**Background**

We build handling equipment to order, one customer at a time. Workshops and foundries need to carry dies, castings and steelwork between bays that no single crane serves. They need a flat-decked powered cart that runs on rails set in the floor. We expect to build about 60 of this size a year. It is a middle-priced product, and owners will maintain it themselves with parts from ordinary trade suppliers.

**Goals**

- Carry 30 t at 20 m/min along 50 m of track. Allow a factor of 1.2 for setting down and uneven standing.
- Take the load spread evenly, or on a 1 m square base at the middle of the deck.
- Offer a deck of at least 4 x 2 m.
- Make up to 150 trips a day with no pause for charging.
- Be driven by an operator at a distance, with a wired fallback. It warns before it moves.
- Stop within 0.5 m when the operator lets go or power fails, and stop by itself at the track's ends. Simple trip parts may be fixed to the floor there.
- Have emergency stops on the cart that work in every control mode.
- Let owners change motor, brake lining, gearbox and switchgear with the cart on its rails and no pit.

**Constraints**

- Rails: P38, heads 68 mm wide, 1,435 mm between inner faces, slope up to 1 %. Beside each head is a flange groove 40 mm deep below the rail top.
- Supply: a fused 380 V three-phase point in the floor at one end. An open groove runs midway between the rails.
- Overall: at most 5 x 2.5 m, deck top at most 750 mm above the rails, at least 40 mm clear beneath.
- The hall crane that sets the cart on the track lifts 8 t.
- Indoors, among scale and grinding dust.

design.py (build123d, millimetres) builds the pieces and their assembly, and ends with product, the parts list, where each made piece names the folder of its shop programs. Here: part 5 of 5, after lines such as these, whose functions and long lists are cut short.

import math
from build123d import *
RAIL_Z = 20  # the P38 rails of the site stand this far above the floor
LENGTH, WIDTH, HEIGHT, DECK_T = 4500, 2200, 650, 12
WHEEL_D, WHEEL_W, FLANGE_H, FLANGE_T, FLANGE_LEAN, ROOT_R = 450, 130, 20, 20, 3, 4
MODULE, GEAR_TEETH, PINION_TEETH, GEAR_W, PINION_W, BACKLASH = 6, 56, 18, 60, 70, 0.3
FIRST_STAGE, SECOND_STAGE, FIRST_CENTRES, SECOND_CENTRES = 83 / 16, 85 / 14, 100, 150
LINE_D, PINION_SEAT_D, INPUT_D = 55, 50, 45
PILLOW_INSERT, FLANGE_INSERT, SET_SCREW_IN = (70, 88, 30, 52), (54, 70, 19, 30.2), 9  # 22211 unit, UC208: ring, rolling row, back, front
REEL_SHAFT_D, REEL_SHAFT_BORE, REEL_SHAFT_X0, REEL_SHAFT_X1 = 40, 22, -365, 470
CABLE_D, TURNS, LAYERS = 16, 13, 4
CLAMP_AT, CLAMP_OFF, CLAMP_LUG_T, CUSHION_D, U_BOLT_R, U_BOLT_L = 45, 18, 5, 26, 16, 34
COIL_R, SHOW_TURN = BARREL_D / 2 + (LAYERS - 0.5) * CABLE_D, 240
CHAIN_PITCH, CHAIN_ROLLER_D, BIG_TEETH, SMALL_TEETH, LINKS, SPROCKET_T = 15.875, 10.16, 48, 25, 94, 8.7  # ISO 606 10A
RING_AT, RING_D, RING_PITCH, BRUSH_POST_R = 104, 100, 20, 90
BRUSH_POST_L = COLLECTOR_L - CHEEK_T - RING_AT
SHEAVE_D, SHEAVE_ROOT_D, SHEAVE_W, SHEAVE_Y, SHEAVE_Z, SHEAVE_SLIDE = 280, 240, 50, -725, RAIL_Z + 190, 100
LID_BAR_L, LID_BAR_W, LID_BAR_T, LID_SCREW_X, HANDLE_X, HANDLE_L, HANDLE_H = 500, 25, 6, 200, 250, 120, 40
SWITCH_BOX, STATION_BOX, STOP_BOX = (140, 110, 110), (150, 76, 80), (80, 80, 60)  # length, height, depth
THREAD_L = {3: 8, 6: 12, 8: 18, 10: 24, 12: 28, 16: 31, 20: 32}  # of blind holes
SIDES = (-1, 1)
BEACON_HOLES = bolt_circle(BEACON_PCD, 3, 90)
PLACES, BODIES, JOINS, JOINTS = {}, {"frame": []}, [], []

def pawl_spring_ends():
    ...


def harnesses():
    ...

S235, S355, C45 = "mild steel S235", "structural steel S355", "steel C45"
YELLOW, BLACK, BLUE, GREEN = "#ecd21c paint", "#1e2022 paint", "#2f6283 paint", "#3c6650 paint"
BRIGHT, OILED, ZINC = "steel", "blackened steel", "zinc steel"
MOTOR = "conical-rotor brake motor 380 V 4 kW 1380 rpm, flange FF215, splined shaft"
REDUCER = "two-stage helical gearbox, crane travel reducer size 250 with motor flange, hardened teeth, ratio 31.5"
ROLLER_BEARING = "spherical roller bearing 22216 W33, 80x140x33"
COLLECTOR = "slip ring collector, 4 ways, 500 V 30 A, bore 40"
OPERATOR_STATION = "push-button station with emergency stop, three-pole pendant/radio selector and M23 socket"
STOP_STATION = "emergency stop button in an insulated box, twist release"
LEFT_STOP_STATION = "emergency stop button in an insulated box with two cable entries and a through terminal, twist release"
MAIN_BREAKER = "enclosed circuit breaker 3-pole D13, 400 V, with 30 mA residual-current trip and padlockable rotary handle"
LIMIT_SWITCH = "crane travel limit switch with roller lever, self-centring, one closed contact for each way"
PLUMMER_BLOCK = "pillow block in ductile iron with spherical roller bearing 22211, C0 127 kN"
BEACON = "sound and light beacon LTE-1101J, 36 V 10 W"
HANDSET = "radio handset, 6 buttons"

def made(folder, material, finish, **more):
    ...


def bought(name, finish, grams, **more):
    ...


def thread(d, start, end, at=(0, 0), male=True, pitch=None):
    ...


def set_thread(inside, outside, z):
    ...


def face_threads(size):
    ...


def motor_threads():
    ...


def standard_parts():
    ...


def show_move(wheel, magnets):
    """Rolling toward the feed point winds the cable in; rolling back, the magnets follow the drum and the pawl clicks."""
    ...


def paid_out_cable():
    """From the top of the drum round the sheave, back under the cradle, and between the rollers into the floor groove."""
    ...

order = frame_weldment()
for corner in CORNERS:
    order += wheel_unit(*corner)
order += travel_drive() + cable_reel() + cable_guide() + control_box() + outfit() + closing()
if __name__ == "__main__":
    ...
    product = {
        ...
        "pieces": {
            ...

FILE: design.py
            "Long sleeve": made("long_sleeve", S235, ZINC),
            "Short sleeve": made("short_sleeve", S235, ZINC),
            "Hub sleeve": made("hub_sleeve", S235, ZINC),
            "Reel stand": made("reel_stand", S235, BLACK),
            "Stand foot": made("stand_foot", S235, BLACK),
            "Keeper plate": made("keeper_plate", S235, ZINC),
            "Drag post": made("drag_post", S235, BLACK),
            "Drag shoe": made("drag_shoe", "phenolic laminate", "brown plastic"),
            "Drag spring": made("drag_spring", "spring steel", BRIGHT),
            "Guide bar": made("guide_bar", "stainless steel 304", "stainless steel"),
            "Guide sheave": made("guide_sheave", "acetal (POM)", "white plastic"),
            "Guide roller": made("guide_roller", "acetal (POM)", "white plastic"),
            "Roller pin": made("roller_pin", C45, ZINC, threads=[thread(10, -3, -26)]),
            "Box skid": made("box_skid", S235, "#4a4e54 paint"),
            "Box shell": made("box_shell", "steel DC01", BLACK),
            "Box left side": made("box_left_side", "steel DC01", BLACK),
            "Box right side": made("box_right_side", "steel DC01", BLACK),
            "Box lid": made("box_lid", "galvanised steel DX51D", ZINC),
            "Lid bar": made("lid_bar", S235, BLACK),
            "Mounting panel": made("mounting_panel", "galvanised steel DX51D", ZINC),
            "Pendant tray": made("pendant_tray", "steel DC01", YELLOW),
            "Roller bearing inner": bought(ROLLER_BEARING, BRIGHT, 1200),
            "Roller bearing outer": bought(ROLLER_BEARING, BRIGHT, 850),
            "Axle seal": bought("lip seal 95x120x12 NBR", "black rubber", 70, material="rubber NBR"),
            "Stub seal": bought("lip seal 75x95x10 NBR", "black rubber", 40, material="rubber NBR"),
            "Grease nipple": bought("grease nipple M6 with taper thread, DIN 71412 A", ZINC, 3, threads=[thread(6, 0, -5)]),
            "Motor stator": bought(MOTOR, BLUE, 38000),
            "Motor rotor": bought(MOTOR, BRIGHT, 19000),
            "Brake hood": bought(MOTOR, BLUE, 5000),
            "Reducer case": bought(REDUCER, BLUE, 74000, threads=motor_threads()),
            "Reducer output": bought(REDUCER, BRIGHT, 23000),
            "Reducer layshaft": bought(REDUCER, BRIGHT, 7200),
            "Reducer input": bought(REDUCER, BRIGHT, 1800),
            "Line coupling": bought("gear coupling half GIICL4, bore 55, 1800 N m", OILED, 4100),
            "Pillow block": bought(PLUMMER_BLOCK, GREEN, 6400),
            "Pillow insert": bought(PLUMMER_BLOCK, BRIGHT, 1150, threads=[set_thread(LINE_D / 2, PILLOW_INSERT[0] / 2, PILLOW_INSERT[3] - SET_SCREW_IN)]),
            "Flange unit": bought("flange bearing UCFC208", GREEN, 1600),
            "Flange insert": bought("flange bearing UCFC208", BRIGHT, 400, threads=[set_thread(REEL_SHAFT_D / 2, FLANGE_INSERT[0] / 2, FLANGE_INSERT[3] - SET_SCREW_IN)]),
            "Ball bearing inner": bought("sealed ball bearing 6008-2RS, 40x68x15", BRIGHT, 90),
            "Ball bearing outer": bought("sealed ball bearing 6008-2RS, 40x68x15", BRIGHT, 100),
            "Chain": bought("roller chain 10A, 94 links", OILED, 1530),
            "Take-off sprocket": bought("plate sprocket 10A, 48 teeth, C45 with hardened teeth, bore 76, 4 holes", OILED, 2780),
            "Clutch sprocket": bought("plate sprocket 10A, 25 teeth, C45 with hardened teeth, bore 76, 4 holes", OILED, 520),
            "North magnet": bought("NdFeB disc magnet 40 x 10, countersunk on its north face", "chrome", 90),
            "South magnet": bought("NdFeB disc magnet 40 x 10, countersunk on its south face", "chrome", 90),
            "Induction disc": bought("hysteresis ring 380 x 240 x 8, FeCrCo, 60 kJ/m3 a cycle", OILED, 4160),
            "Slip rings": bought(COLLECTOR, "brass", 2200, threads=[set_thread(-REEL_SHAFT_D / 2, -30, -SET_SCREW_IN)]),
            "Brush gear": bought(COLLECTOR, "black plastic", 600, threads=[thread(10, BRUSH_POST_L, BRUSH_POST_L - THREAD_L[10], (0, BRUSH_POST_R), False)]),
            "Reel cable": bought("rubber reeling cable 4 x 4 mm2, 450/750 V, 55 m", "black rubber", 21000, material="rubber CR"),
            "U-bolt M6": bought("U-bolt M6 for 26 mm", ZINC, 26, threads=[thread(6, 14, U_BOLT_L, (way * U_BOLT_R, 0)) for way in SIDES]),
            "Cable cushion": bought("rubber cushion for a U-bolt, cable 16", "black rubber", 13, material="rubber EPDM"),
            "Edge trim": bought("rubber edge trim for 6 mm plate, 160 long", "black rubber", 12, material="rubber EPDM"),
            "Cover gasket": bought("self-adhesive foam tape 12 x 3", "black rubber", 6, material="foam"),
            "V-ring": bought("V-ring seal VA-40", "black rubber", 4, material="rubber NBR"),
            "Main breaker": bought(MAIN_BREAKER, "light grey plastic", 1200, threads=face_threads(SWITCH_BOX)),
            "Breaker handle": bought(MAIN_BREAKER, "red plastic", 50),
            "Voltage relay": bought("phase-loss and voltage relay 380 V", "grey plastic", 120),
            "Contactor": bought("contactor CJX2-1810, 18 A, coil 36 V", "grey plastic", 360),
            "Reversing contactor": bought("contactor CJX2-1801, 18 A, coil 36 V", "grey plastic", 360),
            "Overload relay": bought("thermal overload relay 7-10 A, self-resetting, on rail base", "grey plastic", 220),
            "Timer": bought("on-delay timer 36 V, 2 s, with one delayed and one instant changeover contact", "grey plastic", 110),
            "Primary breaker": bought("circuit breaker 2-pole D1, 400 V", "white plastic", 220),
            "Control breaker": bought("circuit breaker 1-pole C3", "white plastic", 110),
            "Beacon terminals": bought("rail terminals 2 x 4 mm2", "grey plastic", 20),
            "Station terminals": bought("rail terminals 6 + PE x 4 mm2", "grey plastic", 66),
            "Stop terminals": bought("rail terminals 2 x 4 mm2, yellow", "yellow plastic", 20),
            "Limit terminals": bought("rail terminals 4 + PE x 4 mm2", "grey plastic", 48),
            "Supply terminals": bought("twin rail terminals 3 + PE x 6 mm2, one clamp in and two out", "grey plastic", 100),
            "Earth bar": bought("earth bar 6 x 10 mm2 on a rail holder", "green plastic", 45),
            "Motor terminals": bought("rail terminals 3 + PE x 6 mm2", "grey plastic", 70),
            "Transformer": bought("control transformer BK-100, 380/36 V, 100 VA", "dark grey paint", 2100),
            "Radio receiver": bought("radio receiver 36 V, stop relay and 3 momentary relays", "#f08a24 plastic", 450),
            "Aerial": bought("bulkhead aerial 433 MHz", "black plastic", 30, threads=[thread(12, 0, -12, pitch=1.5)]),
            "DIN rail": bought("mounting rail 35 x 7.5 x 470", ZINC, 160),
            "Wire duct": bought("slotted wiring duct 40 x 40 x 660", "grey plastic", 150),
            "Duct cover": bought("clip-on duct cover 40 x 660", "grey plastic", 70),
            "Lid handle": bought("bow handle 120, tapped M6", ZINC, 160, threads=[thread(6, 0, THREAD_L[6], (0, side * HANDLE_L / 2), False) for side in SIDES]),
            "Shaft plug": bought("ribbed tube end cap 22", "black plastic", 4, material="LDPE"),
            "Shaft socket": bought("M23 power socket with square flange and gasket, 3 + PE, 630 V 28 A, with crimped leads of 4 mm2", "chrome", 70),
            "Slot grommet": bought("oval cable grommet 41 x 18", "black rubber", 3, material="rubber EPDM"),
            "Conduit gland": bought("push-in conduit end grommet 16", "black rubber", 4, material="rubber EPDM"),
            "Port bush": bought("cable grommet 25", "black rubber", 7, material="rubber EPDM"),
            "Operator station": bought(OPERATOR_STATION, "light grey plastic", 650, threads=face_threads(STATION_BOX)),
            "Stop button": bought(OPERATOR_STATION, "red plastic", 40),
            "Selector": bought(OPERATOR_STATION, "black plastic", 30),
            "Stop box": bought(STOP_STATION, "yellow plastic", 160, threads=face_threads(STOP_BOX)),
            "Corner stop button": bought(STOP_STATION, "red plastic", 40),
            "Left stop box": bought(LEFT_STOP_STATION, "yellow plastic", 170, threads=face_threads(STOP_BOX)),
            "Left stop button": bought(LEFT_STOP_STATION, "red plastic", 40),
            "Limit switch": bought(LIMIT_SWITCH, "dark grey paint", 1700),
            "Limit lever": bought(LIMIT_SWITCH, ZINC, 340),
            "Pendant": bought("pendant with start, emergency stop, forward and reverse buttons", "#f08a24 plastic", 520),
            "Beacon base": bought(BEACON, "white plastic", 300, threads=[thread(5, 0, 14, at) for at in BEACON_HOLES]),
            "Beacon lens": bought(BEACON, "#c8141e plastic", 90),
            "Handset back": bought(HANDSET, "#f59a32 plastic", 110),
            "Handset bumper": bought(HANDSET, "grey plastic", 50),
            "Handset front": bought(HANDSET, "#f59a32 plastic", 90),
            "Wide washer M12": bought("wide washer 13 x 37 x 3, ISO 7093", ZINC, 22),
            "Hatch plug": {"bought": "ISO4026 M12x12", "finish": YELLOW},
            "Earth washer": {"bought": "ISO7089 M6"},
            "Earth bolt": {"bought": "ISO4017 M6x12"},
            "Earth stud": {"bought": "ISO4017 M6x16"},
            "Earth nut": {"bought": "ISO10511 M6"},
            **standard_parts(),
        },
        "bodies": BODIES,
        "joins": JOINS,
        "joints": JOINTS,
        "stops": [{"joint": "guide sheave.slide", "at": side * SHEAVE_SLIDE, "between": ["Guide sheave-1", f"Guide cheek-{k}"]} for k, side in enumerate(SIDES, 1)],
        "couples": [
            {"follows": "line shaft", "drive": "right driven wheel", "ratio": -GEAR_TEETH / PINION_TEETH, "between": ["Pinion-2", "Axle gear-2"]},
            {"follows": "left driven wheel", "drive": "line shaft", "ratio": -PINION_TEETH / GEAR_TEETH, "between": ["Axle gear-1", "Pinion-1"]},
            {"follows": "layshaft", "drive": "line shaft", "ratio": -SECOND_STAGE, "between": ["Reducer layshaft-1", "Reducer output-1"], "unit": True},
            {"follows": "motor", "drive": "layshaft", "ratio": -FIRST_STAGE, "between": ["Reducer input-1", "Reducer layshaft-1"], "unit": True},
            {"follows": "clutch sprocket", "drive": "right idle wheel", "between": ["Clutch sprocket-1", "Take-off sprocket-1"], "belt": "Chain-1"},
        ],
        "followers": [{"joint": "pawl", "between": ["Pawl-1", "Ratchet wheel-1"], "toward": -1}],
        "springs": [{"copy": "Pawl spring-1", "from": ["magnets", pawl_spring_ends()[0]], "to": ["pawl", pawl_spring_ends()[1]]}],
        "rolls": {
            "along": [0, -1, 0], "driven_by": "right driven wheel",
            "wheels": [["left idle wheel", "Wheel-1"], ["left driven wheel", "Wheel-2"], ["right idle wheel", "Wheel-3"], ["right driven wheel", "Wheel-4"]],
        },
        # 27.7 N m x 98 x 0.9 for both driven wheels, which the line shaft ties together; 2.2 times that at the start
        "drives": [{"joint": "right driven wheel", "by": ["Motor stator-1", "Motor rotor-1"], "rated": 2440, "peak": 5370, "speed": 84.5, "brake": True}],
        "tools": [{"on": "Middle deck-2", "at": [0, 0, RAIL_Z + HEIGHT], "payload_kg": 30000}],
        "carries": [{"on": ["Near deck-1", "Middle deck-1", "Middle deck-2", "Far deck-1", "Near hatch-1", "Far hatch-1"], "newtons": 294300}],
        "cables": [{"d": CABLE_D, "finish": "black rubber", "through": paid_out_cable()}],
        "harnesses": harnesses(),
        "order": order,
        "show": [
            {"light": True, "seconds": 0.3},
            {"move": show_move(SHOW_TURN, SHOW_TURN * BIG_TEETH / SMALL_TEETH), "seconds": 3.2},
            {"move": show_move(0, SHOW_TURN * (BIG_TEETH / SMALL_TEETH - WHEEL_D / 2 / COIL_R)), "seconds": 3.2},
        ],
        "spec": {"size": [WIDTH, LENGTH, None], "grams": 6500000, "volts": 380, "watts": 4000},
    }
